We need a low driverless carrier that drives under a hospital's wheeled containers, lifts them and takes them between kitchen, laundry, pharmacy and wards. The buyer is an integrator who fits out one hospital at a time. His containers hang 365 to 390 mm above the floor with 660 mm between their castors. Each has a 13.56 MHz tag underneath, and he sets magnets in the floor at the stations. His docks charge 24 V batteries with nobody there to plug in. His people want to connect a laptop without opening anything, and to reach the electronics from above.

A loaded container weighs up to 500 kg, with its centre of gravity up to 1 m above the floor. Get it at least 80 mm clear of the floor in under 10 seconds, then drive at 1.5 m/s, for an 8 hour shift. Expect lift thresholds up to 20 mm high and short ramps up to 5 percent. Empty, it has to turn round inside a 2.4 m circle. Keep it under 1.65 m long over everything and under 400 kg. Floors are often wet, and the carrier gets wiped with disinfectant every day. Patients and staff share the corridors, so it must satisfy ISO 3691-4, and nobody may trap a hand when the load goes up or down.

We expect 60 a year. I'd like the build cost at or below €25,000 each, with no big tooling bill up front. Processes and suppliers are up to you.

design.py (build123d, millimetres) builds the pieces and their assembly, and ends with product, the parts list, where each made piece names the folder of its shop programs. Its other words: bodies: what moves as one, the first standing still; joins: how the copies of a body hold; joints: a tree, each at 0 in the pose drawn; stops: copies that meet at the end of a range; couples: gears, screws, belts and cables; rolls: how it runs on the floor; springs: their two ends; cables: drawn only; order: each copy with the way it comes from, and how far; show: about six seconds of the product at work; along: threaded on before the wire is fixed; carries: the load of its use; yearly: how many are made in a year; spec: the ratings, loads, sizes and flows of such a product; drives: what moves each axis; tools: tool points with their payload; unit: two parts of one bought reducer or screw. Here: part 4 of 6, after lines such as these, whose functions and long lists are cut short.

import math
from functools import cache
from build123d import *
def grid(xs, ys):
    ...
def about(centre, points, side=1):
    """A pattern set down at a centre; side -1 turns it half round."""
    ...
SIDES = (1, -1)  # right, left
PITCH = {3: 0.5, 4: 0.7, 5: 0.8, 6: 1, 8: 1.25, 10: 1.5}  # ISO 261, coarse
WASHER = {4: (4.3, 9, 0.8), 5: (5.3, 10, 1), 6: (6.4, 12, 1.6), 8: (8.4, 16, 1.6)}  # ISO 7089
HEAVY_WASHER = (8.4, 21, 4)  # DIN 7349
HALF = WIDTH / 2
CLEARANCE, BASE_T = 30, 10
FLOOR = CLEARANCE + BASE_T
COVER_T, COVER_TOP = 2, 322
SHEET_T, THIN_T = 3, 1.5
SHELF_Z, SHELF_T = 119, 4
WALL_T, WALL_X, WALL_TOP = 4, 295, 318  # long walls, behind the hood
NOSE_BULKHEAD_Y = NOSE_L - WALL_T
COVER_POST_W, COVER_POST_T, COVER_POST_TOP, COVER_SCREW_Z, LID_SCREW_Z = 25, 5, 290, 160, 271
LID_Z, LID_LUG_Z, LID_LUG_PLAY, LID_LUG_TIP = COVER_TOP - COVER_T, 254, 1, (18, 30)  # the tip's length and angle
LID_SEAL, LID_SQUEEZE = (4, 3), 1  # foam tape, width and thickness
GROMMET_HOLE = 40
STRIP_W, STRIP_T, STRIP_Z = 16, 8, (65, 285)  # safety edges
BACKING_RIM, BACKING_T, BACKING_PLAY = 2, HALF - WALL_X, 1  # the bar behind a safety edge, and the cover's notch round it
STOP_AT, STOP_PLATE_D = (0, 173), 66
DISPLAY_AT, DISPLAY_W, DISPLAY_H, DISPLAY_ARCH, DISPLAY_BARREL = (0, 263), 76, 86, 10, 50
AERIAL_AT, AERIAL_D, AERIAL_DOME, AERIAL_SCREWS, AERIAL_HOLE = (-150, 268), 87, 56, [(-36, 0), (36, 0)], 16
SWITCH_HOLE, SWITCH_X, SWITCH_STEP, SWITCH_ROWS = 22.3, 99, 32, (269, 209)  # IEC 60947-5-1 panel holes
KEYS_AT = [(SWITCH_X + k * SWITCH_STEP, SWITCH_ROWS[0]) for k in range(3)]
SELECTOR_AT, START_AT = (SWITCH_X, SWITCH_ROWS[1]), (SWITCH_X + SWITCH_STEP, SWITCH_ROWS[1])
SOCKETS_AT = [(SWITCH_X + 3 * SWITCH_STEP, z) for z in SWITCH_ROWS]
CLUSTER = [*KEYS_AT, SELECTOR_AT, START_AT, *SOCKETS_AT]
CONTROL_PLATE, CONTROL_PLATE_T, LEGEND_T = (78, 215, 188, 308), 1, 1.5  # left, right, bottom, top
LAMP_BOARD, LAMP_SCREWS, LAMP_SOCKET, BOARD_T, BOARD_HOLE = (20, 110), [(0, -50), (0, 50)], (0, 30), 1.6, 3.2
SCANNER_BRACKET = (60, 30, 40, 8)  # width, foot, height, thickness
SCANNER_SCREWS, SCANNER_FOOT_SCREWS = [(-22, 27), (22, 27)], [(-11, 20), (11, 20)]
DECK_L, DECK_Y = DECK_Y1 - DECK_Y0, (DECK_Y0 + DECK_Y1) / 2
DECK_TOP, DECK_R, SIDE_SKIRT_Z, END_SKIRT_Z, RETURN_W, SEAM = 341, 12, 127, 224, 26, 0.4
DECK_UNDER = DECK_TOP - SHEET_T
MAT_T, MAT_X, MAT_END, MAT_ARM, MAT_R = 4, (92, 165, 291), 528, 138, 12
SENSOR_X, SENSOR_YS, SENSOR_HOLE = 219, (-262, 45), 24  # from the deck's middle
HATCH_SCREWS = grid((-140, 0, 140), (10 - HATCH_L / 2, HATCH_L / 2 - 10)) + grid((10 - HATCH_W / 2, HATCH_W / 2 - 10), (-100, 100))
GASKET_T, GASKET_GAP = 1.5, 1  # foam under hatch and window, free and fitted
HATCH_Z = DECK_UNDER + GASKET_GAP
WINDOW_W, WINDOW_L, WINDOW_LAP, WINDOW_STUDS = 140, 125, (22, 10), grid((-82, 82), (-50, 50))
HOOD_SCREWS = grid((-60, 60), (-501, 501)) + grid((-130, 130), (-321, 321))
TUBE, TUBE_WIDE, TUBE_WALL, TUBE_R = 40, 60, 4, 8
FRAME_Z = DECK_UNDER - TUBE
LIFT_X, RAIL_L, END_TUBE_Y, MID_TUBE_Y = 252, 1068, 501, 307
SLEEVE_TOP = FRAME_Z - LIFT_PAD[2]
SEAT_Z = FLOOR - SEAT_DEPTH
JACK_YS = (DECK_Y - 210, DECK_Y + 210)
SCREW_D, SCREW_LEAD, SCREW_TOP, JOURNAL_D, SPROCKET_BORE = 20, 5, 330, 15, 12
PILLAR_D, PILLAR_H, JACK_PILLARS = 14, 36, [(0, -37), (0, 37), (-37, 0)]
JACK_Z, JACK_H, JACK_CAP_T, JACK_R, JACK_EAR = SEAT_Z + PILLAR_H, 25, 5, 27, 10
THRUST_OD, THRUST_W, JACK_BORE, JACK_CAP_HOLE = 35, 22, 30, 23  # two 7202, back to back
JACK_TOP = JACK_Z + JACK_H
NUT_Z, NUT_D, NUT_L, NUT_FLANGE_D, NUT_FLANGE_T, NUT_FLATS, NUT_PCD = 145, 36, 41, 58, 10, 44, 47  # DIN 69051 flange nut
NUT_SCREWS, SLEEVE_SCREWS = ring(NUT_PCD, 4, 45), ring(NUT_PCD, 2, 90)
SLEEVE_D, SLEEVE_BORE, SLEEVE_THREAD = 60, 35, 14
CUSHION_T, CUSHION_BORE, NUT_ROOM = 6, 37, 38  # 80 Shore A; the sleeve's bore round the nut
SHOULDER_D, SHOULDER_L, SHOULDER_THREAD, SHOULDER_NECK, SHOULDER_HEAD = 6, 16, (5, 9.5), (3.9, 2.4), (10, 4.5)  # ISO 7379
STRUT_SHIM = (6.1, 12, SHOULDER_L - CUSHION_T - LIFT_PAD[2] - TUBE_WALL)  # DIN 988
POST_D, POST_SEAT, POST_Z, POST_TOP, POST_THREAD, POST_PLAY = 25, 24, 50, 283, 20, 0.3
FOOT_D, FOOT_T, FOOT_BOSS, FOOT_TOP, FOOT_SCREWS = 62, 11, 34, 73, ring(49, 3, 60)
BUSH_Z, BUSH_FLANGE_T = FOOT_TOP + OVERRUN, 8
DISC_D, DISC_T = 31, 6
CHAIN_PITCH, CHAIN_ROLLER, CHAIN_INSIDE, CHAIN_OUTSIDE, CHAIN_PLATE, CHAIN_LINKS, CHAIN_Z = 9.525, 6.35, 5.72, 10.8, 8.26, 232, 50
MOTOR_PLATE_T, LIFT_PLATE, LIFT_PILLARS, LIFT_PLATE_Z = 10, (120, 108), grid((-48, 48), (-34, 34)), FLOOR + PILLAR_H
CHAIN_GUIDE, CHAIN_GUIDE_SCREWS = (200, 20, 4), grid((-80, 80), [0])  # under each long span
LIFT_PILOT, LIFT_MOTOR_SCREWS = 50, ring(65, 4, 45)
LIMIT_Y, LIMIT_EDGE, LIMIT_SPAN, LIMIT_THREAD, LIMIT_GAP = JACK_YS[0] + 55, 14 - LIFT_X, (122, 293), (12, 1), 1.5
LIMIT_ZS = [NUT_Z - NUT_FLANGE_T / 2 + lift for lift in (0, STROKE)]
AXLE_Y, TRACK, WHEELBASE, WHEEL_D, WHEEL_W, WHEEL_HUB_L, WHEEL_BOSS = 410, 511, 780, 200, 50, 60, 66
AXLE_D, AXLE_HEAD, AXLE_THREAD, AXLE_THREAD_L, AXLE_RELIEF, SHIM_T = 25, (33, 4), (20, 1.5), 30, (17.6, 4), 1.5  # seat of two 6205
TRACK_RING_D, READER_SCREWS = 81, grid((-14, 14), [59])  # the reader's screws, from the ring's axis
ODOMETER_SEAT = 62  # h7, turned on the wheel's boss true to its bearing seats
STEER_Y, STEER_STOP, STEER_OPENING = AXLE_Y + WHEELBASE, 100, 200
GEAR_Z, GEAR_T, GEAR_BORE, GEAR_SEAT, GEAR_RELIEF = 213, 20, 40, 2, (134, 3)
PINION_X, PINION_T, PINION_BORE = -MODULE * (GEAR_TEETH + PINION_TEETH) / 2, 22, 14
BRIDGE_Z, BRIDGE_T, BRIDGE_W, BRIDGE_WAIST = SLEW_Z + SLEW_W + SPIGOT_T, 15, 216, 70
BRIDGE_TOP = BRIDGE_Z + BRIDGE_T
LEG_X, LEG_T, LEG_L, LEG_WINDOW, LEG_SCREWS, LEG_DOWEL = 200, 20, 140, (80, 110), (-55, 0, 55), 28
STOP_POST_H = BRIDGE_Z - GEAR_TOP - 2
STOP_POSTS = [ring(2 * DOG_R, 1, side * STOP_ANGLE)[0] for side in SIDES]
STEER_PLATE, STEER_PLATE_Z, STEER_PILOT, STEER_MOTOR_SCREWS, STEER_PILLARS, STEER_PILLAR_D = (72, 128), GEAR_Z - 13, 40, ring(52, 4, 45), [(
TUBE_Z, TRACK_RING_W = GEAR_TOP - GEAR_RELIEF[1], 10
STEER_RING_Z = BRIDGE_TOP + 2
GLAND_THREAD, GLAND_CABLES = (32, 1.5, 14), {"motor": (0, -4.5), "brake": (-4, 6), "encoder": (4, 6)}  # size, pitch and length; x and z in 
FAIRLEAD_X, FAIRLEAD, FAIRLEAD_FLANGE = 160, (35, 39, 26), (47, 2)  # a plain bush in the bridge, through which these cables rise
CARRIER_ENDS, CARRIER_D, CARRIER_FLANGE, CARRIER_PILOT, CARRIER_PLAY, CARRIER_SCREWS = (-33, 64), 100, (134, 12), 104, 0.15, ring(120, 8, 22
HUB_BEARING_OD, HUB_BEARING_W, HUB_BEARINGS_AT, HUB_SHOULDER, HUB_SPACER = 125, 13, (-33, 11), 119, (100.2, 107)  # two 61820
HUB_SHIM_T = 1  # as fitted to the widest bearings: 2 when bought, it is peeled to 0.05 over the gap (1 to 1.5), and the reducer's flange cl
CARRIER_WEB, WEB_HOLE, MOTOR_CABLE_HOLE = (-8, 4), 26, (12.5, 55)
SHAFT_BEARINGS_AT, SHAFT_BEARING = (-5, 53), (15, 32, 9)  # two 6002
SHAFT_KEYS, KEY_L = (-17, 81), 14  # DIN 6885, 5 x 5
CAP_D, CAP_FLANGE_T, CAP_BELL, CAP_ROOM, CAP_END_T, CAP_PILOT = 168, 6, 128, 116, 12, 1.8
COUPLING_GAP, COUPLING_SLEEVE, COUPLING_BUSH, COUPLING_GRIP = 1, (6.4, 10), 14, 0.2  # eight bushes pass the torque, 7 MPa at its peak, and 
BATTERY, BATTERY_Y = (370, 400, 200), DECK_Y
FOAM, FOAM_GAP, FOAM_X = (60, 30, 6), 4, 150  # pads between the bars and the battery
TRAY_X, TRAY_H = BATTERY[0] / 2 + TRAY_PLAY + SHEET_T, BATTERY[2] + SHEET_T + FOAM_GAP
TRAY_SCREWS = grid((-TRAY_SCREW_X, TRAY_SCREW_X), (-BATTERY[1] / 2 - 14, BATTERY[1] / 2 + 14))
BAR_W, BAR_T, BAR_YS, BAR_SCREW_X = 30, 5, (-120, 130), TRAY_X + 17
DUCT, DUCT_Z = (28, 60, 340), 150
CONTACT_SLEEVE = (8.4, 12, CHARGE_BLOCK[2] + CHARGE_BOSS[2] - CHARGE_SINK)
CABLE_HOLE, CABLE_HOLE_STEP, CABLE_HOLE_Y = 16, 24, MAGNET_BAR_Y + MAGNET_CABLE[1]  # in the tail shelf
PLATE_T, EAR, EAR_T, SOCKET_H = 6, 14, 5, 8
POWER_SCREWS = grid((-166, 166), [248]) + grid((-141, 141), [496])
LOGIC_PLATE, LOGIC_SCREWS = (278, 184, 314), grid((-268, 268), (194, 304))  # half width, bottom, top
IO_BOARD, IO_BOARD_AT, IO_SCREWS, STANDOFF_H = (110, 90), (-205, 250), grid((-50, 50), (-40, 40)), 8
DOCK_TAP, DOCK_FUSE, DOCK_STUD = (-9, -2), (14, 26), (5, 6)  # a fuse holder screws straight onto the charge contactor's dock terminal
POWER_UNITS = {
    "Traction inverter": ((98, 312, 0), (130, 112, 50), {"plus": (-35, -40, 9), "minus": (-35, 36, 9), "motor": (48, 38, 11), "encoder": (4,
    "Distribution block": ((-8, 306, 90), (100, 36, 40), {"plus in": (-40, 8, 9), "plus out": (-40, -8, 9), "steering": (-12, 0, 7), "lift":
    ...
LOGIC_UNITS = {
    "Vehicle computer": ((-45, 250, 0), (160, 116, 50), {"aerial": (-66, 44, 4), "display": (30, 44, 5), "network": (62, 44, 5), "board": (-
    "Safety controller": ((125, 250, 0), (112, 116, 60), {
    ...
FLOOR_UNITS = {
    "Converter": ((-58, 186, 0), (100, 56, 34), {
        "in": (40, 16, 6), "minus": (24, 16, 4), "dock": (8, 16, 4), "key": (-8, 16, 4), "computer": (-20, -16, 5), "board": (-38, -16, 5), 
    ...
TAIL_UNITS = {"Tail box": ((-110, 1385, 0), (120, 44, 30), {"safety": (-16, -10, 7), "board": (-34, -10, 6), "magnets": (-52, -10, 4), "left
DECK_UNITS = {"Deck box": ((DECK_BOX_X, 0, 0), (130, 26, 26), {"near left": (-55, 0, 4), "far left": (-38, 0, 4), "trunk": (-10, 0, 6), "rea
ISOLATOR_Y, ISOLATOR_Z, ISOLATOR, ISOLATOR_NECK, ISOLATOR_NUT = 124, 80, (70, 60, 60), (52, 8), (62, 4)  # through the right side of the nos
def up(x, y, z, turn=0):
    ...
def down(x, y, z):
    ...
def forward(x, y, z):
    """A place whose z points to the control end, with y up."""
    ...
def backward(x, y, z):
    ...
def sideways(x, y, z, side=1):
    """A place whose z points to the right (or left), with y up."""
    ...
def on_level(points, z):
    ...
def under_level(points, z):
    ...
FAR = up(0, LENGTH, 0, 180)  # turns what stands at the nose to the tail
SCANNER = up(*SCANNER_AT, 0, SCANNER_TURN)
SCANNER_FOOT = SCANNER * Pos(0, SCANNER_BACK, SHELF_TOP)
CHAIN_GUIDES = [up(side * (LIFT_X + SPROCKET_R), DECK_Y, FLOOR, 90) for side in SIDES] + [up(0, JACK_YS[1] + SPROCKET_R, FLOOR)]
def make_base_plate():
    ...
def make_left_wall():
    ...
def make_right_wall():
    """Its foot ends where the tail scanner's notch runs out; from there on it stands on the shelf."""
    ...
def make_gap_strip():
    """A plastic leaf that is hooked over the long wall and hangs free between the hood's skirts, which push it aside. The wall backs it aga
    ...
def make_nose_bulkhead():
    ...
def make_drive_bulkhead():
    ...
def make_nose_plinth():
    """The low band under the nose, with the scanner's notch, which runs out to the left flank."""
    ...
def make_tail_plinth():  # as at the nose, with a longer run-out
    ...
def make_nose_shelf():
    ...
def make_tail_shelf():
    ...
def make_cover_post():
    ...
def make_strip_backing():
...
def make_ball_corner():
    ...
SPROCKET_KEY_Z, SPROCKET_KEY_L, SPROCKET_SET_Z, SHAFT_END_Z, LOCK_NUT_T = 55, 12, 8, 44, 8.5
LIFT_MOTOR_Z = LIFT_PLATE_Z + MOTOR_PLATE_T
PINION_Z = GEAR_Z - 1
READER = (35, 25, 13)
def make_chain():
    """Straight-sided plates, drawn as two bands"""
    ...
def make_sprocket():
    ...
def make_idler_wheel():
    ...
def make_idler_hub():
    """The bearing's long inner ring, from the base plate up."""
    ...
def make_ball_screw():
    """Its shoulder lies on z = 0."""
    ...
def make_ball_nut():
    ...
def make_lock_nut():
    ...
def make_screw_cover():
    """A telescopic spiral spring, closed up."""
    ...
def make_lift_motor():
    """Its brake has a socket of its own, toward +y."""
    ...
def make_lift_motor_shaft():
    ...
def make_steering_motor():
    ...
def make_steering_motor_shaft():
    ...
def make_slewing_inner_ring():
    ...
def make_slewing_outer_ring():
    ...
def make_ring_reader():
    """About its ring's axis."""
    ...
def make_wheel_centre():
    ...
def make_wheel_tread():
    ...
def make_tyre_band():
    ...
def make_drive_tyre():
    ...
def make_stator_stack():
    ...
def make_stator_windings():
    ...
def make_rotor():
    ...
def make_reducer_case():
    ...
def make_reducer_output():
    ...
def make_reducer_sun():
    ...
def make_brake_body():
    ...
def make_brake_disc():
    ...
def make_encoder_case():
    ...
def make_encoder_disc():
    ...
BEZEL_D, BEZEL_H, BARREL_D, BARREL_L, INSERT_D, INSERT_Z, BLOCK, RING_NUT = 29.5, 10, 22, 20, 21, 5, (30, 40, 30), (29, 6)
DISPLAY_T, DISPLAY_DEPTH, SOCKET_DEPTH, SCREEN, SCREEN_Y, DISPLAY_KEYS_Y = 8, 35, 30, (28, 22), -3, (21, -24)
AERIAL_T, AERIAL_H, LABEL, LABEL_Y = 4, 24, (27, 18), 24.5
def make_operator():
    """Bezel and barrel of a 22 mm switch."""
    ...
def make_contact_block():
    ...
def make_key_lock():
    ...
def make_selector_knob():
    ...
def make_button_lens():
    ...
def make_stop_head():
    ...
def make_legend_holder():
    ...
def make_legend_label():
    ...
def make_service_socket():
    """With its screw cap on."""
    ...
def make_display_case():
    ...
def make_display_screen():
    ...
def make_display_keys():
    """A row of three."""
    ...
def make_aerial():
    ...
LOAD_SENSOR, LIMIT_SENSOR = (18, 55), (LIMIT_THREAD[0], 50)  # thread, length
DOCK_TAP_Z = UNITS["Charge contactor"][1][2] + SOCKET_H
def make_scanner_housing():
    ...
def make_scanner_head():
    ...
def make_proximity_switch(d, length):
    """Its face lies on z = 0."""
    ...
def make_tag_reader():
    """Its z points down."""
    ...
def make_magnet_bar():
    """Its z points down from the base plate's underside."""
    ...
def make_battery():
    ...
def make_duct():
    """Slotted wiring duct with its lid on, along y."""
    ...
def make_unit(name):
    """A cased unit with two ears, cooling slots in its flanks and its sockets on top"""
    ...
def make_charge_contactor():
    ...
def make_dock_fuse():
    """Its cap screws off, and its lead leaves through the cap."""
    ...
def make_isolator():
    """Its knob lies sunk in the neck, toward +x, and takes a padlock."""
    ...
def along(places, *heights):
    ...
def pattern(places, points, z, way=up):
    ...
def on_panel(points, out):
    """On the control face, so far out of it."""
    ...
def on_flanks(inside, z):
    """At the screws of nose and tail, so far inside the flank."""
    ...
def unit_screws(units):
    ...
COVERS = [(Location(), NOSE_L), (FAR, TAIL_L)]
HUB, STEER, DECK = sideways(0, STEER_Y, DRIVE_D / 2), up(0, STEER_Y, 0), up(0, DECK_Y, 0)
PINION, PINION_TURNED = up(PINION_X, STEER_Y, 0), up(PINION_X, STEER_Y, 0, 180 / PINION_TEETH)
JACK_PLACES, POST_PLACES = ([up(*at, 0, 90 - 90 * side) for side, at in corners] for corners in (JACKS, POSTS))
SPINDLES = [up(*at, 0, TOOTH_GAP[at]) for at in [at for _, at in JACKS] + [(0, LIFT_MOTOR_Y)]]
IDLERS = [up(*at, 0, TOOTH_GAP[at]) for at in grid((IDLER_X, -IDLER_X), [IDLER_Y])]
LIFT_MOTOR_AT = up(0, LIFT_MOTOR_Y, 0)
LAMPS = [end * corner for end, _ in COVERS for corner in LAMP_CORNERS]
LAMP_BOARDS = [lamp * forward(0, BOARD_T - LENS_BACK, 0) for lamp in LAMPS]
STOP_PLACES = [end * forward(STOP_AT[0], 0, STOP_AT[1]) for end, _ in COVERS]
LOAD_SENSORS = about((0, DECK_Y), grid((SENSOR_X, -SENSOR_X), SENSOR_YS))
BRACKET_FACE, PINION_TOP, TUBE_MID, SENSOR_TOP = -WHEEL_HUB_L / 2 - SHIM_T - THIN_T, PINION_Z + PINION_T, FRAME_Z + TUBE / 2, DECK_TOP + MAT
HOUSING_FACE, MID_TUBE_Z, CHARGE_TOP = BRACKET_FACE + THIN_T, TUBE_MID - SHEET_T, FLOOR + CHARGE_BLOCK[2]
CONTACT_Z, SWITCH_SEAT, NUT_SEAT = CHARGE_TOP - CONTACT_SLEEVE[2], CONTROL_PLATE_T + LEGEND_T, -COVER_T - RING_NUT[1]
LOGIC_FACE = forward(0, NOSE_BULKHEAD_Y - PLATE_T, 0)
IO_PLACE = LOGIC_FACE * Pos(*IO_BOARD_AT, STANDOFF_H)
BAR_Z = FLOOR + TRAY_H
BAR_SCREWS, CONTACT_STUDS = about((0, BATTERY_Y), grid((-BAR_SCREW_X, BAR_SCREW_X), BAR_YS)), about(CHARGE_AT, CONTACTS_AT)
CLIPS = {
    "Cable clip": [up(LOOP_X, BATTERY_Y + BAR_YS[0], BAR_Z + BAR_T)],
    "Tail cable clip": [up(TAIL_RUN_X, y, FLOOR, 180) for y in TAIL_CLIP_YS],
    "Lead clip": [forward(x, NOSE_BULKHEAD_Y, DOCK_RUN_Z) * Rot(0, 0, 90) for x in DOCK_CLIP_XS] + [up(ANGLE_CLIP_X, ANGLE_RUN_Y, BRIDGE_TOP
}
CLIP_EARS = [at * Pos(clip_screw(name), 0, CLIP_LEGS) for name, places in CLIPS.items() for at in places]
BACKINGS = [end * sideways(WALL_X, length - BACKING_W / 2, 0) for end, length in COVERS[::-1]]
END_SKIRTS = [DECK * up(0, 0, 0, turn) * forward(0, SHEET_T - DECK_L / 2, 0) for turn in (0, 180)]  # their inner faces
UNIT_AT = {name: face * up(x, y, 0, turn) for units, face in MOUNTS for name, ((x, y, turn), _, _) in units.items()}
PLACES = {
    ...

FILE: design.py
    "Stop post": pattern([STEER], STOP_POSTS, BRIDGE_Z - STOP_POST_H),
    "Stop post screw": pattern([STEER], STOP_POSTS, BRIDGE_TOP),
    "Angle ring": along([STEER], STEER_RING_Z),
    "Angle reader": along([STEER], BRIDGE_TOP),
    "Angle reader screw": pattern([STEER], READER_SCREWS, BRIDGE_TOP + READER[2]),
    "Steering motor plate": along([PINION], STEER_PLATE_Z),
    "Steering motor": [PINION * Location((0, 0, STEER_PLATE_Z), (0, 180, 0))],
    "Steering motor shaft": along([PINION_TURNED], STEER_PLATE_Z),
    "Steering motor screw": pattern([PINION], STEER_MOTOR_SCREWS, STEER_PLATE_Z + MOTOR_PLATE_T),
    "Pinion key": [PINION_TURNED * Pos(PINION_BORE / 2 - 3, 0, PINION_Z + PINION_T / 2)],
    "Steering pinion": along([PINION_TURNED], PINION_Z),
    "Pinion washer": along([PINION], PINION_TOP),
    "Pinion screw": along([PINION], PINION_TOP + 2),
    "Steering pillar": pattern([PINION], STEER_PILLARS, STEER_PLATE_Z + MOTOR_PLATE_T),
    "Steering pillar washer": pattern([PINION], STEER_PILLARS, BRIDGE_TOP),
    "Steering pillar screw": pattern([PINION], STEER_PILLARS, BRIDGE_TOP + WASHER[8][2]),
    "Bridge leg": [sideways(side * (LEG_X - LEG_T / 2), STEER_Y, FLOOR, side) for side in SIDES],
    "Leg screw": pattern([STEER], grid((-LEG_X, LEG_X), LEG_SCREWS), CLEARANCE, down),
    "Bridge dowel": pattern([STEER], [(side * LEG_X, side * LEG_DOWEL) for side in SIDES], BRIDGE_Z - 12),
    "Bridge screw": pattern([STEER], grid((-LEG_X, LEG_X), LEG_SCREWS), BRIDGE_TOP),
    "Fairlead": pattern([STEER], [(FAIRLEAD_X, 0)], BRIDGE_TOP),
    # Jacks and chain
    "Jack pillar": pattern(JACK_PLACES, JACK_PILLARS, SEAT_Z),
    "Jack housing": along(JACK_PLACES, JACK_Z),
    "Jack cap": along(JACK_PLACES, JACK_TOP),
    "Jack screw": pattern(JACK_PLACES, JACK_PILLARS, JACK_TOP + JACK_CAP_T),
    "Jack bearing inner ring": along(JACK_PLACES, JACK_TOP - THRUST_W),
    "Jack bearing outer ring": along(JACK_PLACES, JACK_TOP - THRUST_W),
    "Ball screw": along(SPINDLES[:4], JACK_TOP),
    "Ball nut": along(JACK_PLACES, NUT_Z),
    "Lock nut": along(JACK_PLACES, JACK_TOP - THRUST_W - LOCK_NUT_T),
    "Screw cover": along(JACK_PLACES, JACK_TOP + JACK_CAP_T),
    "Nut sleeve": along(JACK_PLACES, NUT_Z + CUSHION_T),
    "Nut cushion": along(JACK_PLACES, NUT_Z, SLEEVE_TOP - CUSHION_T),
    "Ball nut screw": pattern(JACK_PLACES, NUT_SCREWS, NUT_Z + CUSHION_T, down),
    "Sprocket": along(SPINDLES, CHAIN_Z),
    "Sprocket key": [at * Pos(SPROCKET_BORE / 2 - 2.5, 0, SPROCKET_KEY_Z) for at in SPINDLES],
    "Sprocket set screw": [at * backward(0, SPROCKET_BORE / 2 + 10, CHAIN_Z + SPROCKET_SET_Z) for at in SPINDLES],
    "Motor pillar": pattern([LIFT_MOTOR_AT], LIFT_PILLARS, FLOOR),
    "Lift motor plate": along([LIFT_MOTOR_AT], LIFT_PLATE_Z),
    "Lift motor": [LIFT_MOTOR_AT * up(0, 0, LIFT_MOTOR_Z, 90)],
    "Lift motor shaft": along(SPINDLES[4:], LIFT_MOTOR_Z),
    "Lift motor screw": pattern([LIFT_MOTOR_AT], LIFT_MOTOR_SCREWS, LIFT_PLATE_Z, down),
    "Tension washer": pattern([LIFT_MOTOR_AT], LIFT_PILLARS, LIFT_MOTOR_Z),
    "Tension screw": pattern([LIFT_MOTOR_AT], LIFT_PILLARS, LIFT_MOTOR_Z + HEAVY_WASHER[2]),
    "Idler hub": along(IDLERS, FLOOR),
    "Idler wheel": along(IDLERS, CHAIN_Z),
    "Idler screw": along(IDLERS, FLOOR + 17),
    "Chain": [up(0, 0, CHAIN_Z)],
    "Chain guide": CHAIN_GUIDES,
    "Chain guide screw": pattern(CHAIN_GUIDES, CHAIN_GUIDE_SCREWS, CHAIN_GUIDE[2]),
    "Limit switch": [forward(-LIFT_X, JACK_YS[0] + SLEEVE_D / 2 + LIMIT_GAP, z) for z in LIMIT_ZS],
    "Limit switch nut": [backward(-LIFT_X, LIMIT_Y + WALL_T, z) for z in LIMIT_ZS],
    # Guides
    "Post foot": along(POST_PLACES, SEAT_Z),
    "Guide post": along(POST_PLACES, POST_Z),
    "Post screw": [at * down(0, 0, SEAT_Z) for at in POST_PLACES],
    "Post foot screw": pattern(POST_PLACES, FOOT_SCREWS, SEAT_Z + FOOT_T),
    "Guide bush": along(POST_PLACES[::2], BUSH_Z),
    "Slotted bush": along(POST_PLACES[1::2], BUSH_Z),
    "Guide sleeve": along(POST_PLACES, BUSH_Z + BUSH_FLANGE_T),
    "Bush washer": pattern(POST_PLACES, SLEEVE_SCREWS, BUSH_Z, down),
    "Bush screw": pattern(POST_PLACES, SLEEVE_SCREWS, BUSH_Z - WASHER[6][2], down),
    "Stop disc": along(POST_PLACES, POST_TOP),
    "Stop disc screw": along(POST_PLACES, POST_TOP + DISC_T),
    # Deck
    "Lift rail": [up(side * LIFT_X, DECK_Y, TUBE_MID, 90) for side in SIDES],
    "End tube": [up(0, DECK_Y + side * END_TUBE_Y, TUBE_MID) for side in SIDES],
    "Middle tube": [up(0, DECK_Y - MID_TUBE_Y, MID_TUBE_Z), up(0, DECK_Y + MID_TUBE_Y, MID_TUBE_Z, 180)],
    "Lift pad": pattern(JACK_PLACES + POST_PLACES, [(0, 0)], FRAME_Z, down),
    "Sensor lug": [up(0, DECK_Y + y, FRAME_Z - SHEET_T, turn) for turn in (0, 180) for y in SENSOR_YS],
    "Load sensor": on_level(LOAD_SENSORS, SENSOR_TOP),
    "Load sensor nut": on_level(LOAD_SENSORS, FRAME_Z) + on_level(LOAD_SENSORS, FRAME_Z - SHEET_T - 4),
    "Sensor seal": on_level(LOAD_SENSORS, DECK_UNDER),
    "Sleeve screw": pattern(POST_PLACES, SLEEVE_SCREWS, FRAME_Z + TUBE_WALL),
    "Strut shim": pattern(JACK_PLACES, SLEEVE_SCREWS, FRAME_Z + TUBE_WALL),
    "Strut screw": pattern(JACK_PLACES, SLEEVE_SCREWS, SLEEVE_TOP - CUSHION_T),
    "Deck hood": along([DECK], DECK_TOP),
    "Ball corner": [DECK * up(x * (HALF - DECK_R), y * (DECK_L / 2 - DECK_R), DECK_TOP - DECK_R, 90 * k) for k, (x, y) in enumerate([(1, 1), (-1, 1), (-1, -1), (1, -1)])],
    "Deck mat": [DECK * up(0, 0, DECK_TOP), DECK * Location((0, 0, DECK_TOP + MAT_T), (0, 180, 0))],
    "Apron plate": along(END_SKIRTS, -COVER_T),
    "Apron": END_SKIRTS,
    "Hatch ledge": along([DECK], DECK_UNDER - SHEET_T),
    "Hatch gasket": along([DECK], DECK_UNDER),

    "Hood screw": pattern([DECK], HOOD_SCREWS, DECK_TOP),
    "Hatch": along([DECK], HATCH_Z),
    "Window stud": pattern([DECK], WINDOW_STUDS, HATCH_Z + SHEET_T, down),
    "Window gasket": along([DECK], HATCH_Z - GASKET_T),
    "Reader window": along([DECK], DECK_UNDER - SHEET_T),
    "Tag reader": [DECK * down(0, 0, DECK_UNDER - SHEET_T)],
    "Reader nut": pattern([DECK], WINDOW_STUDS, DECK_UNDER - SHEET_T - 4, down),
    "Hatch screw": pattern([DECK], HATCH_SCREWS, HATCH_Z + SHEET_T),
    # Battery and electrics
    "Battery tray": [up(0, BATTERY_Y, FLOOR)],
    "Tray screw": on_level(about((0, BATTERY_Y), TRAY_SCREWS), FLOOR + SHEET_T),
    "Tray nut": under_level(BAR_SCREWS, BAR_Z - SHEET_T),
    "Duct": [up(side * (TRAY_X + DUCT[0] / 2), BATTERY_Y, DUCT_Z, 90 - 90 * side) for side in SIDES],
    "Battery": [up(0, BATTERY_Y, FLOOR + SHEET_T)],
    "Battery bar": on_level(about((0, BATTERY_Y), grid([0], BAR_YS)), BAR_Z),
    "Battery pad": under_level([(side * FOAM_X, BATTERY_Y + y) for y in BAR_YS for side in SIDES], BAR_Z),
    "Battery bar screw": on_level(BAR_SCREWS, BAR_Z + BAR_T),
    **CLIPS,
    "Cable clip washer": CLIP_EARS,
    "Cable clip screw": along(CLIP_EARS, WASHER[5][2]),
    "Power plate": [up(0, 0, FLOOR)],
    "Power plate screw": on_level(POWER_SCREWS, FLOOR + PLATE_T),
    "Logic plate": [forward(0, NOSE_BULKHEAD_Y, 0)],
    "Logic plate screw": pattern([LOGIC_FACE], LOGIC_SCREWS, 0),
    "Traction inverter": [UNIT_AT["Traction inverter"]],
    "Distribution block": [UNIT_AT["Distribution block"]],
    "Second contactor": [UNIT_AT["Second contactor"]],
    "First contactor": [UNIT_AT["First contactor"]],
    "Brake relay": [UNIT_AT["Brake relay"]],
    "Isolator": [UNIT_AT["Isolator"]],
    "Isolator nut": [sideways(WALL_X, ISOLATOR_Y, ISOLATOR_Z)],
    "Main fuse": [UNIT_AT["Main fuse"]],
    "Steering drive": [UNIT_AT["Steering drive"]],
    "Lift drive": [UNIT_AT["Lift drive"]],
    "Vehicle computer": [UNIT_AT["Vehicle computer"]],
    "Safety controller": [UNIT_AT["Safety controller"]],
    "Network switch": [UNIT_AT["Network switch"]],
    "Converter": [UNIT_AT["Converter"]],
    "Rescue battery": [UNIT_AT["Rescue battery"]],
    "Charge contactor": [UNIT_AT["Charge contactor"]],
    "Dock fuse": [UNIT_AT["Charge contactor"] * Pos(*DOCK_TAP, DOCK_TAP_Z)],
    "Gyro": [UNIT_AT["Gyro"]],
    "Horn": [UNIT_AT["Horn"]],
    "Tail box": [UNIT_AT["Tail box"]],
    "Deck box": [UNIT_AT["Deck box"]],
    "Power unit screw": unit_screws(POWER_UNITS),
    "Logic unit screw": unit_screws(LOGIC_UNITS),
    "Floor unit screw": unit_screws(FLOOR_UNITS),
    "Tail box screw": unit_screws(TAIL_UNITS),
    "Deck box screw": unit_screws(DECK_UNITS),
    "Standoff": pattern([LOGIC_FACE], about(IO_BOARD_AT, IO_SCREWS), 0),
    "IO board": [IO_PLACE],
    "IO board screw": pattern([IO_PLACE], IO_SCREWS, BOARD_T),
    # Scanners
    "Scanner housing": [end * SCANNER for end, _ in COVERS],
    "Scanner head": [end * SCANNER for end, _ in COVERS],
    "Scanner bracket": [end * SCANNER_FOOT for end, _ in COVERS],
    "Scanner screw": [end * SCANNER_FOOT * backward(x, SCANNER_BRACKET[3], z) for end, _ in COVERS for x, z in SCANNER_SCREWS],
    "Scanner foot screw": pattern([end * SCANNER_FOOT for end, _ in COVERS], SCANNER_FOOT_SCREWS, SCANNER_BRACKET[3]),
    # Covers, lamps and controls
    "Nose wall": [Location()],
    "Nose lid": [up(0, 0, LID_Z)],
    "Tail wall": [FAR],
    "Tail lid": [FAR * up(0, 0, LID_Z)],
    "Nose lid seal": [up(0, 0, LID_Z - LID_SEAL[1])],
    "Tail lid seal": [FAR * up(0, 0, LID_Z - LID_SEAL[1])],
    "Lid lug": on_flanks(COVER_T + COVER_POST_T + LID_LUG_PLAY + SHEET_T, 0),
    "Cover screw": on_flanks(0, COVER_SCREW_Z),
    "Lid screw": on_flanks(0, LID_SCREW_Z),
    "Side strip": pattern(BACKINGS, [(0, sum(STRIP_Z) / 2)], BACKING_T),
    "Lamp lens": LAMPS,
    "Lamp board": LAMP_BOARDS,
    "Lamp screw": pattern(LAMP_BOARDS, LAMP_SCREWS, 0, down),
    "Control plate": [forward(0, 0, 0)],
    "Legend holder": on_panel(CLUSTER[:5], CONTROL_PLATE_T),
    "Legend label": on_panel(CLUSTER[:5], CONTROL_PLATE_T),
    "Key switch body": on_panel(KEYS_AT, SWITCH_SEAT),
    "Key switch lock": on_panel(KEYS_AT, SWITCH_SEAT),
    "Key switch nut": on_panel(KEYS_AT, NUT_SEAT),
    "Key switch contacts": on_panel(KEYS_AT, SWITCH_SEAT),
    "Selector body": on_panel([SELECTOR_AT], SWITCH_SEAT),
    "Selector knob": on_panel([SELECTOR_AT], SWITCH_SEAT),
    "Selector nut": on_panel([SELECTOR_AT], NUT_SEAT),
    "Selector contacts": on_panel([SELECTOR_AT], SWITCH_SEAT),
    "Start button body": on_panel([START_AT], SWITCH_SEAT),
    "Start button lens": on_panel([START_AT], SWITCH_SEAT),
    "Start button nut": on_panel([START_AT], NUT_SEAT),
    "Start button contacts": on_panel([START_AT], SWITCH_SEAT),
    "Stop button body": along(STOP_PLACES, LEGEND_T),
    "Stop button head": along(STOP_PLACES, LEGEND_T),
    "Stop button nut": along(STOP_PLACES, NUT_SEAT),
    "Stop button contacts": along(STOP_PLACES, LEGEND_T),
    "Stop plate": STOP_PLACES,
    "Service socket": on_panel(SOCKETS_AT, CONTROL_PLATE_T),
    "Service socket nut": on_panel(SOCKETS_AT, NUT_SEAT),
    "Display case": on_panel([DISPLAY_AT], 0),
    "Display screen": on_panel([DISPLAY_AT], 0),
    "Display keys": on_panel(about(DISPLAY_AT, grid([0], DISPLAY_KEYS_Y)), 0),
    "Display nut": on_panel([DISPLAY_AT], NUT_SEAT),
    "Aerial": on_panel([AERIAL_AT], 0),
    "Aerial screw": on_panel(about(AERIAL_AT, AERIAL_SCREWS), AERIAL_T),
    "Aerial nut": on_panel(about(AERIAL_AT, AERIAL_SCREWS), -COVER_T - 3.2),
}


def copies(piece, name):
    return [place * piece for place in PLACES[name]]


if __name__ == "__main__":
    assembly = Compound(children=[
        *copies(make_base_plate(), "Base plate"),  # Base plate
        *copies(make_left_wall(), "Left wall"),  # Left wall
        *copies(make_right_wall(), "Right wall"),  # Right wall
        *copies(make_nose_bulkhead(), "Nose bulkhead"),  # Nose bulkhead
        *copies(make_drive_bulkhead(), "Drive bulkhead"),  # Drive bulkhead
        *copies(make_nose_plinth(), "Nose plinth"),  # Nose plinth
        *copies(make_tail_plinth(), "Tail plinth"),  # Tail plinth
        *copies(make_nose_shelf(), "Nose shelf"),  # Nose shelf
        *copies(make_tail_shelf(), "Tail shelf"),  # Tail shelf
        *copies(make_cover_post(), "Cover post"),  # Cover post
        *copies(make_strip_backing(), "Strip backing"),  # Strip backing
        *copies(make_gap_strip(), "Gap strip"),  # Gap strip
        *copies(make_ring(*WASHER[4]), "Gap strip washer"),  # Gap strip washer
        *copies(make_button_screw(4, 6), "Gap strip screw"),  # Gap strip screw
        *copies(make_cover_rib(), "Cover rib"),  # Cover rib
        *copies(make_limit_bracket(), "Limit bracket"),  # Limit bracket
        *copies(make_grommet(GROMMET_HOLE, WALL_T), "Grommet"),  # Grommet
        *copies(make_grommet(CABLE_HOLE, SHELF_T), "Shelf grommet"),  # Shelf grommet
        *copies(make_cable_gland(), "Cable gland"),  # Cable gland
        *copies(make_nut(GLAND_THREAD[0], 41, 7), "Cable gland nut"),  # Cable gland nut
        *copies(make_anti_tip_pad(), "Anti-tip pad"),  # Anti-tip pad
        *copies(make_ring(*WASHER[6]), "Pad washer"),  # Pad washer
        *copies(make_button_screw(6, 12), "Pad screw"),  # Pad screw
        *copies(make_magnet_bar(), "Magnet bar"),  # Magnet bar
        *copies(make_sunk_screw(5, 16), "Magnet bar screw"),  # Magnet bar screw
        *copies(make_charge_block(), "Charge block"),  # Charge block
        *copies(make_charge_contact(), "Charge contact"),  # Charge contact
        *copies(make_sunk_screw(8, 45), "Contact screw"),  # Contact screw
        *copies(make_ring(*CONTACT_SLEEVE), "Contact sleeve"),  # Contact sleeve
        *copies(make_ring(*WASHER[8]), "Contact washer"),  # Contact washer
        *copies(make_nut(8, 13, 6.8), "Contact nut"),  # Contact nut
        *copies(make_cable_lug(), "Cable lug"),  # Cable lug
        *copies(make_ring(*WASHER[6]), "Charge block washer"),  # Charge block washer
        *copies(make_cap_screw(6, 20), "Charge block screw"),  # Charge block screw
        *copies(make_wheel_bracket(), "Wheel bracket"),  # Wheel bracket
        *copies(make_pin(8, 20), "Bracket dowel"),  # Bracket dowel
        *copies(make_cap_screw(10, 30), "Bracket screw"),  # Bracket screw
        *copies(make_axle(), "Axle"),  # Axle
        *copies(make_wheel_housing(), "Wheel housing"),  # Wheel housing
        *copies(make_ring(AXLE_D, AXLE_HEAD[0], SHIM_T), "Axle shim"),  # Axle shim
        *copies(make_ring(21, 37, 3), "Axle washer"),  # Axle washer
        *copies(make_locking_nut(), "Axle nut"),  # Axle nut
        *copies(make_wheel_centre(), "Wheel centre"),  # Wheel centre
        *copies(make_wheel_tread(), "Wheel tread"),  # Wheel tread
        *copies(make_inner_ring(25, 52, 15), "Wheel bearing inner ring"),  # Wheel bearing inner ring
        *copies(make_outer_ring(25, 52, 15), "Wheel bearing outer ring"),  # Wheel bearing outer ring
        *copies(make_ring(AXLE_D + 0.2, 32, WHEEL_HUB_L - 30), "Wheel spacer"),  # Wheel spacer
        *copies(make_ring(ODOMETER_SEAT + 0.05, TRACK_RING_D, TRACK_RING_W), "Odometer ring"),  # Odometer ring
        *copies(make_ring_reader(), "Odometer reader"),  # Odometer reader
        *copies(make_cap_screw(3, 20), "Odometer screw"),  # Odometer screw
        *copies(make_hub_carrier(), "Hub carrier"),  # Hub carrier
        *copies(make_end_shield(), "End shield"),  # End shield
        *copies(make_rotor_shaft(), "Rotor shaft"),  # Rotor shaft
        *copies(make_wheel_hub(), "Wheel hub"),  # Wheel hub
        *copies(make_hub_spacer(), "Hub spacer"),  # Hub spacer
        *copies(make_ring(*HUB_SPACER, HUB_SHIM_T), "Hub shim"),  # Hub shim
        *copies(make_hub_cap(), "Hub cap"),  # Hub cap
        *copies(make_stator_stack(), "Stator stack"),  # Stator stack
        *copies(make_stator_windings(), "Stator windings"),  # Stator windings
        *copies(make_rotor(), "Rotor"),  # Rotor
        *copies(make_inner_ring(*SHAFT_BEARING), "Shaft bearing inner ring"),  # Shaft bearing inner ring
        *copies(make_outer_ring(*SHAFT_BEARING), "Shaft bearing outer ring"),  # Shaft bearing outer ring
        *copies(make_wave_washer(), "Wave washer"),  # Wave washer
        *copies(make_ring(11, MOTOR_CABLE_HOLE[0] + 0.4, 14), "Cable sleeve"),  # Cable sleeve
        *copies(make_key(5, KEY_L), "Shaft key"),  # Shaft key
        *copies(make_cap_screw(4, 16), "Shield screw"),  # Shield screw
        *copies(make_brake_body(), "Brake body"),  # Brake body
        *copies(make_brake_disc(), "Brake disc"),  # Brake disc
        *copies(make_cap_screw(4, 45), "Brake screw"),  # Brake screw
        *copies(make_encoder_case(), "Encoder case"),  # Encoder case
        *copies(make_encoder_disc(), "Encoder disc"),  # Encoder disc
        *copies(make_cap_screw(3, 8), "Encoder screw"),  # Encoder screw
        *copies(make_inner_ring(CARRIER_D, HUB_BEARING_OD, HUB_BEARING_W), "Hub bearing inner ring"),  # Hub bearing inner ring
        *copies(make_outer_ring(CARRIER_D, HUB_BEARING_OD, HUB_BEARING_W), "Hub bearing outer ring"),  # Hub bearing outer ring
        *copies(make_lip_seal(), "Hub seal"),  # Hub seal
        *copies(make_tyre_band(), "Tyre band"),  # Tyre band
        *copies(make_drive_tyre(), "Drive tyre"),  # Drive tyre
        *copies(make_reducer_case(), "Reducer case"),  # Reducer case
        *copies(make_reducer_output(), "Reducer output"),  # Reducer output
        *copies(make_reducer_sun(), "Reducer sun"),  # Reducer sun
        *copies(make_cap_screw(4, 16), "Reducer screw"),  # Reducer screw
        *copies(make_ring(*COUPLING_SLEEVE, CAP_END_T + COUPLING_GAP), "Coupling sleeve"),  # Coupling sleeve
        *copies(make_ring(COUPLING_SLEEVE[1], COUPLING_BUSH + COUPLING_GRIP, CAP_END_T), "Coupling bush"),  # Coupling bush
        *copies(make_o_ring(), "Cap O-ring"),  # Cap O-ring
        *copies(make_cap_screw(6, 16), "Hub cap screw"),  # Hub cap screw
        *copies(make_cap_screw(6, 25), "Output screw"),  # Output screw
        *copies(make_fork_cheek(), "Fork cheek"),  # Fork cheek
        *copies(make_tyre_guard(), "Tyre guard"),  # Tyre guard
        *copies(make_button_screw(5, 10), "Guard screw"),  # Guard screw
        *copies(make_cap_screw(6, 35), "Carrier screw"),  # Carrier screw
        *copies(make_pin(8, 24), "Cheek dowel"),  # Cheek dowel
        *copies(make_steering_gear(), "Steering gear"),  # Steering gear
        *copies(make_cap_screw(10, 25), "Cheek screw"),  # Cheek screw
        *copies(make_cap_screw(10, 16), "Stop dog"),  # Stop dog
        *copies(make_cable_tube(), "Cable tube"),  # Cable tube
        *copies(make_cable_bush(), "Cable bush"),  # Cable bush
        *copies(make_cap_screw(4, 16), "Cable tube screw"),  # Cable tube screw
        *copies(make_slewing_inner_ring(), "Slewing inner ring"),  # Slewing inner ring
        *copies(make_slewing_outer_ring(), "Slewing outer ring"),  # Slewing outer ring
        *copies(make_cap_screw(5, 25), "Outer ring screw"),  # Outer ring screw
        *copies(make_bearing_spigot(), "Bearing spigot"),  # Bearing spigot
        *copies(make_bridge(), "Bridge"),  # Bridge
        *copies(make_cap_screw(5, 30), "Inner ring screw"),  # Inner ring screw
        *copies(make_stop_post(), "Stop post"),  # Stop post
        *copies(make_cap_screw(8, 35), "Stop post screw"),  # Stop post screw
        *copies(make_ring(GEAR_BORE, TRACK_RING_D, TRACK_RING_W), "Angle ring"),  # Angle ring
        *copies(make_ring_reader(), "Angle reader"),  # Angle reader
        *copies(make_cap_screw(3, 20), "Angle reader screw"),  # Angle reader screw
        *copies(make_steering_motor_plate(), "Steering motor plate"),  # Steering motor plate
        *copies(make_steering_motor(), "Steering motor"),  # Steering motor
        *copies(make_steering_motor_shaft(), "Steering motor shaft"),  # Steering motor shaft
        *copies(make_sunk_screw(4, 20), "Steering motor screw"),  # Steering motor screw
        *copies(make_key(5, KEY_L), "Pinion key"),  # Pinion key
        *copies(make_steering_pinion(), "Steering pinion"),  # Steering pinion
        *copies(make_ring(6.6, 22, 2), "Pinion washer"),  # Pinion washer
        *copies(make_cap_screw(6, 16), "Pinion screw"),  # Pinion screw
        *copies(make_ring(8.4, STEER_PILLAR_D, BRIDGE_Z - STEER_PLATE_Z - MOTOR_PLATE_T), "Steering pillar"),  # Steering pillar
        *copies(make_ring(*WASHER[8]), "Steering pillar washer"),  # Steering pillar washer
        *copies(make_cap_screw(8, 75), "Steering pillar screw"),  # Steering pillar screw
        *copies(make_bridge_leg(), "Bridge leg"),  # Bridge leg
        *copies(make_sunk_screw(8, 25), "Leg screw"),  # Leg screw
        *copies(make_pin(8, 24), "Bridge dowel"),  # Bridge dowel
        *copies(make_cap_screw(8, 30), "Bridge screw"),  # Bridge screw
        *copies(make_fairlead(), "Fairlead"),  # Fairlead
        *copies(make_ring(8.4, PILLAR_D, PILLAR_H), "Jack pillar"),  # Jack pillar
        *copies(make_jack_housing(), "Jack housing"),  # Jack housing
        *copies(make_jack_cap(), "Jack cap"),  # Jack cap
        *copies(make_cap_screw(8, 75), "Jack screw"),  # Jack screw
        *copies(make_inner_ring(JOURNAL_D, THRUST_OD, THRUST_W), "Jack bearing inner ring"),  # Jack bearing inner ring
        *copies(make_outer_ring(JOURNAL_D, THRUST_OD, THRUST_W), "Jack bearing outer ring"),  # Jack bearing outer ring
        *copies(make_ball_screw(), "Ball screw"),  # Ball screw
        *copies(make_ball_nut(), "Ball nut"),  # Ball nut
        *copies(make_lock_nut(), "Lock nut"),  # Lock nut
        *copies(make_screw_cover(), "Screw cover"),  # Screw cover
        *copies(make_nut_sleeve(), "Nut sleeve"),  # Nut sleeve
        *copies(make_nut_cushion(), "Nut cushion"),  # Nut cushion
        *copies(make_shoulder_screw(), "Ball nut screw"),  # Ball nut screw
        *copies(make_sprocket(), "Sprocket"),  # Sprocket
        *copies(make_key(4, SPROCKET_KEY_L), "Sprocket key"),  # Sprocket key
        *copies(make_set_screw(5, 10), "Sprocket set screw"),  # Sprocket set screw
        *copies(make_ring(8.4, PILLAR_D, PILLAR_H), "Motor pillar"),  # Motor pillar
        *copies(make_lift_motor_plate(), "Lift motor plate"),  # Lift motor plate
        *copies(make_lift_motor(), "Lift motor"),  # Lift motor
        *copies(make_lift_motor_shaft(), "Lift motor shaft"),  # Lift motor shaft
        *copies(make_cap_screw(6, 20), "Lift motor screw"),  # Lift motor screw
        *copies(make_ring(*HEAVY_WASHER), "Tension washer"),  # Tension washer
        *copies(make_cap_screw(8, 60), "Tension screw"),  # Tension screw
        *copies(make_idler_hub(), "Idler hub"),  # Idler hub
        *copies(make_idler_wheel(), "Idler wheel"),  # Idler wheel
        *copies(make_cap_screw(8, 25), "Idler screw"),  # Idler screw
        *copies(make_chain(), "Chain"),  # Chain
        *copies(make_chain_guide(), "Chain guide"),  # Chain guide
        *copies(make_sunk_screw(4, 12), "Chain guide screw"),  # Chain guide screw
        *copies(make_proximity_switch(*LIMIT_SENSOR), "Limit switch"),  # Limit switch
        *copies(make_nut(12, 17, 4), "Limit switch nut"),  # Limit switch nut
        *copies(make_post_foot(), "Post foot"),  # Post foot
        *copies(make_guide_post(), "Guide post"),  # Guide post
        *copies(make_sunk_screw(8, 25), "Post screw"),  # Post screw
        *copies(make_cap_screw(6, 20), "Post foot screw"),  # Post foot screw
        *copies(make_guide_bush(), "Guide bush"),  # Guide bush
        *copies(make_slotted_bush(), "Slotted bush"),  # Slotted bush
        *copies(make_guide_sleeve(), "Guide sleeve"),  # Guide sleeve
        *copies(make_ring(*WASHER[6]), "Bush washer"),  # Bush washer
        *copies(make_cap_screw(6, 25), "Bush screw"),  # Bush screw
        *copies(make_stop_disc(), "Stop disc"),  # Stop disc
        *copies(make_sunk_screw(8, 20), "Stop disc screw"),  # Stop disc screw
        *copies(make_lift_rail(), "Lift rail"),  # Lift rail
        *copies(make_end_tube(), "End tube"),  # End tube
        *copies(make_middle_tube(), "Middle tube"),  # Middle tube
        *copies(make_lift_pad(), "Lift pad"),  # Lift pad
        *copies(make_sensor_lug(), "Sensor lug"),  # Sensor lug
        *copies(make_proximity_switch(*LOAD_SENSOR), "Load sensor"),  # Load sensor
        *copies(make_nut(18, 24, 4), "Load sensor nut"),  # Load sensor nut
        *copies(make_ring(LOAD_SENSOR[0] - 0.6, SENSOR_HOLE + 0.6, 5), "Sensor seal"),  # Sensor seal
        *copies(make_cap_screw(6, 20), "Sleeve screw"),  # Sleeve screw
        *copies(make_ring(*STRUT_SHIM), "Strut shim"),  # Strut shim
        *copies(make_shoulder_screw(), "Strut screw"),  # Strut screw
        *copies(make_deck_hood(), "Deck hood"),  # Deck hood
        *copies(make_ball_corner(), "Ball corner"),  # Ball corner
        *copies(make_deck_mat(), "Deck mat"),  # Deck mat
        *copies(make_apron_plate(), "Apron plate"),  # Apron plate
        *copies(make_apron(), "Apron"),  # Apron
        *copies(make_hatch_ledge(), "Hatch ledge"),  # Hatch ledge
        *copies(make_hatch_gasket(), "Hatch gasket"),  # Hatch gasket
        *copies(make_sunk_screw(4, 10), "Hood screw"),  # Hood screw
        *copies(make_hatch(), "Hatch"),  # Hatch
        *copies(make_stud(), "Window stud"),  # Window stud
        *copies(make_window_gasket(), "Window gasket"),  # Window gasket
        *copies(make_reader_window(), "Reader window"),  # Reader window
        *copies(make_tag_reader(), "Tag reader"),  # Tag reader
        *copies(make_nut(4, 7, 3.2), "Reader nut"),  # Reader nut
        *copies(make_sunk_screw(4, 8), "Hatch screw"),  # Hatch screw
        *copies(make_battery_tray(), "Battery tray"),  # Battery tray
        *copies(make_cap_screw(8, 12), "Tray screw"),  # Tray screw
        *copies(make_clinch_nut(), "Tray nut"),  # Tray nut
        *copies(make_duct(), "Duct"),  # Duct
        *copies(make_battery(), "Battery"),  # Battery
        *copies(make_battery_bar(), "Battery bar"),  # Battery bar
        *copies(make_foam_pad(), "Battery pad"),  # Battery pad
        *copies(make_cap_screw(6, 12), "Battery bar screw"),  # Battery bar screw
        *copies(make_p_clip("Cable clip"), "Cable clip"),  # Cable clip
        *copies(make_p_clip("Tail cable clip"), "Tail cable clip"),  # Tail cable clip
        *copies(make_p_clip("Lead clip"), "Lead clip"),  # Lead clip
        *copies(make_ring(*WASHER[5]), "Cable clip washer"),  # Cable clip washer
        *copies(make_cap_screw(5, 8), "Cable clip screw"),  # Cable clip screw
        *copies(make_power_plate(), "Power plate"),  # Power plate
        *copies(make_cap_screw(6, 16), "Power plate screw"),  # Power plate screw
        *copies(make_logic_plate(), "Logic plate"),  # Logic plate
        *copies(make_cap_screw(4, 10), "Logic plate screw"),  # Logic plate screw
        *copies(make_unit("Traction inverter"), "Traction inverter"),  # Traction inverter
        *copies(make_unit("Distribution block"), "Distribution block"),  # Distribution block
        *copies(make_unit("Second contactor"), "Second contactor"),  # Second contactor
        *copies(make_unit("First contactor"), "First contactor"),  # First contactor
        *copies(make_unit("Brake relay"), "Brake relay"),  # Brake relay
        *copies(make_isolator(), "Isolator"),  # Isolator
        *copies(make_ring(ISOLATOR_NECK[0], *ISOLATOR_NUT), "Isolator nut"),  # Isolator nut
        *copies(make_unit("Main fuse"), "Main fuse"),  # Main fuse
        *copies(make_unit("Steering drive"), "Steering drive"),  # Steering drive
        *copies(make_unit("Lift drive"), "Lift drive"),  # Lift drive
        *copies(make_unit("Vehicle computer"), "Vehicle computer"),  # Vehicle computer
        *copies(make_unit("Safety controller"), "Safety controller"),  # Safety controller
        *copies(make_unit("Network switch"), "Network switch"),  # Network switch
        *copies(make_unit("Converter"), "Converter"),  # Converter
        *copies(make_unit("Rescue battery"), "Rescue battery"),  # Rescue battery
        *copies(make_charge_contactor(), "Charge contactor"),  # Charge contactor
        *copies(make_dock_fuse(), "Dock fuse"),  # Dock fuse
        *copies(make_unit("Gyro"), "Gyro"),  # Gyro
        *copies(make_unit("Horn"), "Horn"),  # Horn
        *copies(make_unit("Tail box"), "Tail box"),  # Tail box
        *copies(make_unit("Deck box"), "Deck box"),  # Deck box
        *copies(make_cap_screw(4, 10), "Power unit screw"),  # Power unit screw
        *copies(make_cap_screw(4, 10), "Logic unit screw"),  # Logic unit screw
        *copies(make_cap_screw(4, 12), "Floor unit screw"),  # Floor unit screw
        *copies(make_cap_screw(4, 10), "Tail box screw"),  # Tail box screw
        *copies(make_cap_screw(4, 10), "Deck box screw"),  # Deck box screw
        *copies(make_standoff(), "Standoff"),  # Standoff
        *copies(make_io_board(), "IO board"),  # IO board
        *copies(make_cap_screw(3, 6), "IO board screw"),  # IO board screw
        *copies(make_scanner_housing(), "Scanner housing"),  # Scanner housing
        *copies(make_scanner_head(), "Scanner head"),  # Scanner head
        *copies(make_scanner_bracket(), "Scanner bracket"),  # Scanner bracket
        *copies(make_cap_screw(5, 16), "Scanner screw"),  # Scanner screw
        *copies(make_cap_screw(4, 12), "Scanner foot screw"),  # Scanner foot screw
        *copies(make_nose_wall(), "Nose wall"),  # Nose wall
        *copies(make_nose_lid(), "Nose lid"),  # Nose lid
        *copies(make_tail_wall(), "Tail wall"),  # Tail wall
        *copies(make_tail_lid(), "Tail lid"),  # Tail lid
        *copies(make_nose_lid_seal(), "Nose lid seal"),  # Nose lid seal
        *copies(make_tail_lid_seal(), "Tail lid seal"),  # Tail lid seal
        *copies(make_lid_lug(), "Lid lug"),  # Lid lug
        *copies(make_button_screw(5, 8), "Cover screw"),  # Cover screw
        *copies(make_button_screw(5, 12), "Lid screw"),  # Lid screw
        *copies(make_side_strip(), "Side strip"),  # Side strip
        *copies(make_lamp_lens(), "Lamp lens"),  # Lamp lens
        *copies(make_lamp_board(), "Lamp board"),  # Lamp board
        *copies(make_tapping_screw(), "Lamp screw"),  # Lamp screw
        *copies(make_control_plate(), "Control plate"),  # Control plate
        *copies(make_legend_holder(), "Legend holder"),  # Legend holder
        *copies(make_legend_label(), "Legend label"),  # Legend label
        *copies(make_operator(), "Key switch body"),  # Key switch body
        *copies(make_key_lock(), "Key switch lock"),  # Key switch lock
        *copies(make_ring(BARREL_D, *RING_NUT), "Key switch nut"),  # Key switch nut

        *copies(make_contact_block(), "Key switch contacts"),  # Key switch contacts
        *copies(make_operator(), "Selector body"),  # Selector body
        *copies(make_selector_knob(), "Selector knob"),  # Selector knob
        *copies(make_ring(BARREL_D, *RING_NUT), "Selector nut"),  # Selector nut
        *copies(make_contact_block(), "Selector contacts"),  # Selector contacts
        *copies(make_operator(), "Start button body"),  # Start button body
        *copies(make_button_lens(), "Start button lens"),  # Start button lens
        *copies(make_ring(BARREL_D, *RING_NUT), "Start button nut"),  # Start button nut
        *copies(make_contact_block(), "Start button contacts"),  # Start button contacts
        *copies(make_operator(), "Stop button body"),  # Stop button body
        *copies(make_stop_head(), "Stop button head"),  # Stop button head
        *copies(make_ring(BARREL_D, *RING_NUT), "Stop button nut"),  # Stop button nut
        *copies(make_contact_block(), "Stop button contacts"),  # Stop button contacts
        *copies(make_ring(SWITCH_HOLE, STOP_PLATE_D, LEGEND_T), "Stop plate"),  # Stop plate
        *copies(make_service_socket(), "Service socket"),  # Service socket
        *copies(make_ring(BARREL_D, *RING_NUT), "Service socket nut"),  # Service socket nut
        *copies(make_display_case(), "Display case"),  # Display case
        *copies(make_display_screen(), "Display screen"),  # Display screen
        *copies(make_display_keys(), "Display keys"),  # Display keys
        *copies(make_ring(DISPLAY_BARREL, DISPLAY_BARREL + 12, RING_NUT[1]), "Display nut"),  # Display nut
        *copies(make_aerial(), "Aerial"),  # Aerial
        *copies(make_button_screw(4, 10), "Aerial screw"),  # Aerial screw
        *copies(make_nut(4, 7, 3.2), "Aerial nut"),  # Aerial nut
    ])


# The product

STAINLESS, STEEL, ALLOY_STEEL, ALUMINIUM, ACETAL = "stainless steel 304", "mild steel S235", "alloy steel 42CrMo4", "aluminium 6061-T6", "acetal (POM)"
SHAFTING, CARBON_STEEL, RUBBER, NITRILE, SPONGE = "hardened shaft steel", "steel C45", "rubber EPDM", "rubber NBR", "foam"
CLINCH_STEEL = "hardened stainless steel A286"  # of nuts and studs that are sold for clinching into stainless sheet
BRUSHED, ZINC, ANODISED = "brushed stainless steel", "zinc steel", "anodised aluminium"
TRACTION_MOTOR = "frameless synchronous AC motor 85 x 23, 24 V, 0.7 kW, 1.7 N m at 4100 rpm, 6.7 N m peak, with thermistor"
REDUCER = "planetary reducer 80, two stages, 28:1, flange output, 110 N m, 176 N m peak"
BRAKE = "enclosed spring-applied brake 4 N m, 24 V, bore 14, 87 x 36"
ENCODER = "hollow-shaft encoder 46, bore 8, 1024 lines with commutation tracks"
COUPLING = "coupling bush 6.4 x 14 x 13, polyurethane 95 Shore A on a steel sleeve"
SEAL_TAPE = "self-adhesive closed-cell EPDM foam tape 4 x 3"
HUB_BEARING = "sealed ball bearing 61820 C4, 100 x 125 x 13"  # the fits take 0.043 of its 0.053 to 0.084 of clearance, warm
TYRE = "press-on tyre 196 x 70, bore 162, antistatic polyurethane 92 Shore A on a steel band, 900 kg"
LOAD_WHEEL = "polyurethane wheel 200 x 50, cast iron, for two 6205, 850 kg, supplied with one end of its boss turned to 62 h7"
SLEWING = "bolted crossed roller bearing 80 x 165 x 22, static 50.9 kN, sealed"
STEERING_MOTOR = "brushless planetary gear motor 24 V 150 W, 40:1, with encoder"
LIFT_GEAR_MOTOR = "brushless planetary gear motor 24 V 250 W, 15:1, with a spring brake of 1 N m and encoder"
BALL_SCREW = "ball screw and nut 20 x 5, thread 230 long, 15.2 kN"
JACK_BEARING = "paired angular contact ball bearing 7202 DB, 15 x 35 x 22"
IDLER = "idler sprocket 06B-1, 15 teeth, on a sealed ball bearing"
PILLAR = "spacer sleeve 8.4 x 14 x 36"
LASER_SCANNER = "safety laser scanner 270 degrees, 24 V 4 W"
KEY_SWITCH = "key switch with a 22 mm barrel, 3 positions, 2 NO + 2 NC"
SELECTOR = "selector switch with a 22 mm barrel, 2 positions, 1 NO + 1 NC"
MAIN_SWITCH = "flush battery isolator switch 150 A, lockable, IP67, with a fused 15 A tap and a 16 A auxiliary pole"
GLAND = "cable gland M32 x 1.5, nylon, with a long thread and a slit insert for cables of 11, 5 and 5 mm"
START_BUTTON = "industrial push button 22 mm, 1 NO, lit green, 24 V"
STOP_BUTTON = "emergency stop button with a yellow collar, 22 mm barrel, 30 mm head, 2 NC"
LEGEND = "legend holder 30 x 50 with a blank label"
SERVICE_SOCKET = "network panel socket 22 mm with screw cap, IP65"
DISPLAY = "display module 76 x 86 with six buttons, 24 V, CAN"


def made(folder, material, finish):
    return {"folder": folder, "material": material, "finish": finish}


def bought(name, material, finish, grams, **more):
    return {"bought": name, "material": material, "finish": finish, "grams": grams, **more}


def thread(male, d, pitch, start, end, x=0, y=0):
    return {"male": male, "d": d, "pitch": pitch, "from": [x, y, start], "to": [x, y, end]}


def nuts(points, d, start, end):
    return [thread(False, d, PITCH[d], start, end, x, y) for x, y in points]


BARREL_THREAD, RING_NUT_THREAD = [thread(True, BARREL_D, 1.5, -1, -14)], [thread(False, BARREL_D, 1.5, 0, RING_NUT[1])]
SHOULDER_SCREW = bought("shoulder screw 6 x 16, M5, ISO 7379, 12.9", "alloy steel 12.9", "blackened steel", 7.3, threads=[thread(True, SHOULDER_THREAD[0], PITCH[SHOULDER_THREAD[0]], -SHOULDER_NECK[1], -SHOULDER_THREAD[1])])

PIECES = {
    # Frame
    "Base plate": made("base_plate", STAINLESS, BRUSHED),
    "Left wall": made("left_wall", STAINLESS, BRUSHED),
    "Right wall": made("right_wall", STAINLESS, BRUSHED),
    "Nose bulkhead": made("nose_bulkhead", STAINLESS, BRUSHED),
    "Drive bulkhead": made("drive_bulkhead", STAINLESS, BRUSHED),
    "Nose plinth": made("nose_plinth", STAINLESS, BRUSHED),
    "Tail plinth": made("tail_plinth", STAINLESS, BRUSHED),
    "Nose shelf": made("nose_shelf", STAINLESS, BRUSHED),
    "Tail shelf": made("tail_shelf", STAINLESS, BRUSHED),
    "Cover post": made("cover_post", STAINLESS, BRUSHED),
    "Strip backing": made("strip_backing", STAINLESS, BRUSHED),
    "Gap strip": made("gap_strip", ACETAL, "#b9b9b4 plastic") | {"flexible": True},
    "Gap strip washer": {"bought": "ISO7089 M4"},
    "Gap strip screw": {"bought": "ISO7380 M4x6"},
    "Cover rib": made("cover_rib", STAINLESS, BRUSHED),
    "Limit bracket": made("limit_bracket", STAINLESS, BRUSHED),
    "Grommet": bought("rubber grommet for a 40 mm hole, 40 x 32, 4 mm panel", "rubber", "black rubber", 7),
    "Shelf grommet": bought("rubber grommet for a 16 mm hole in 4 mm sheet", "rubber", "black rubber", 1.9),
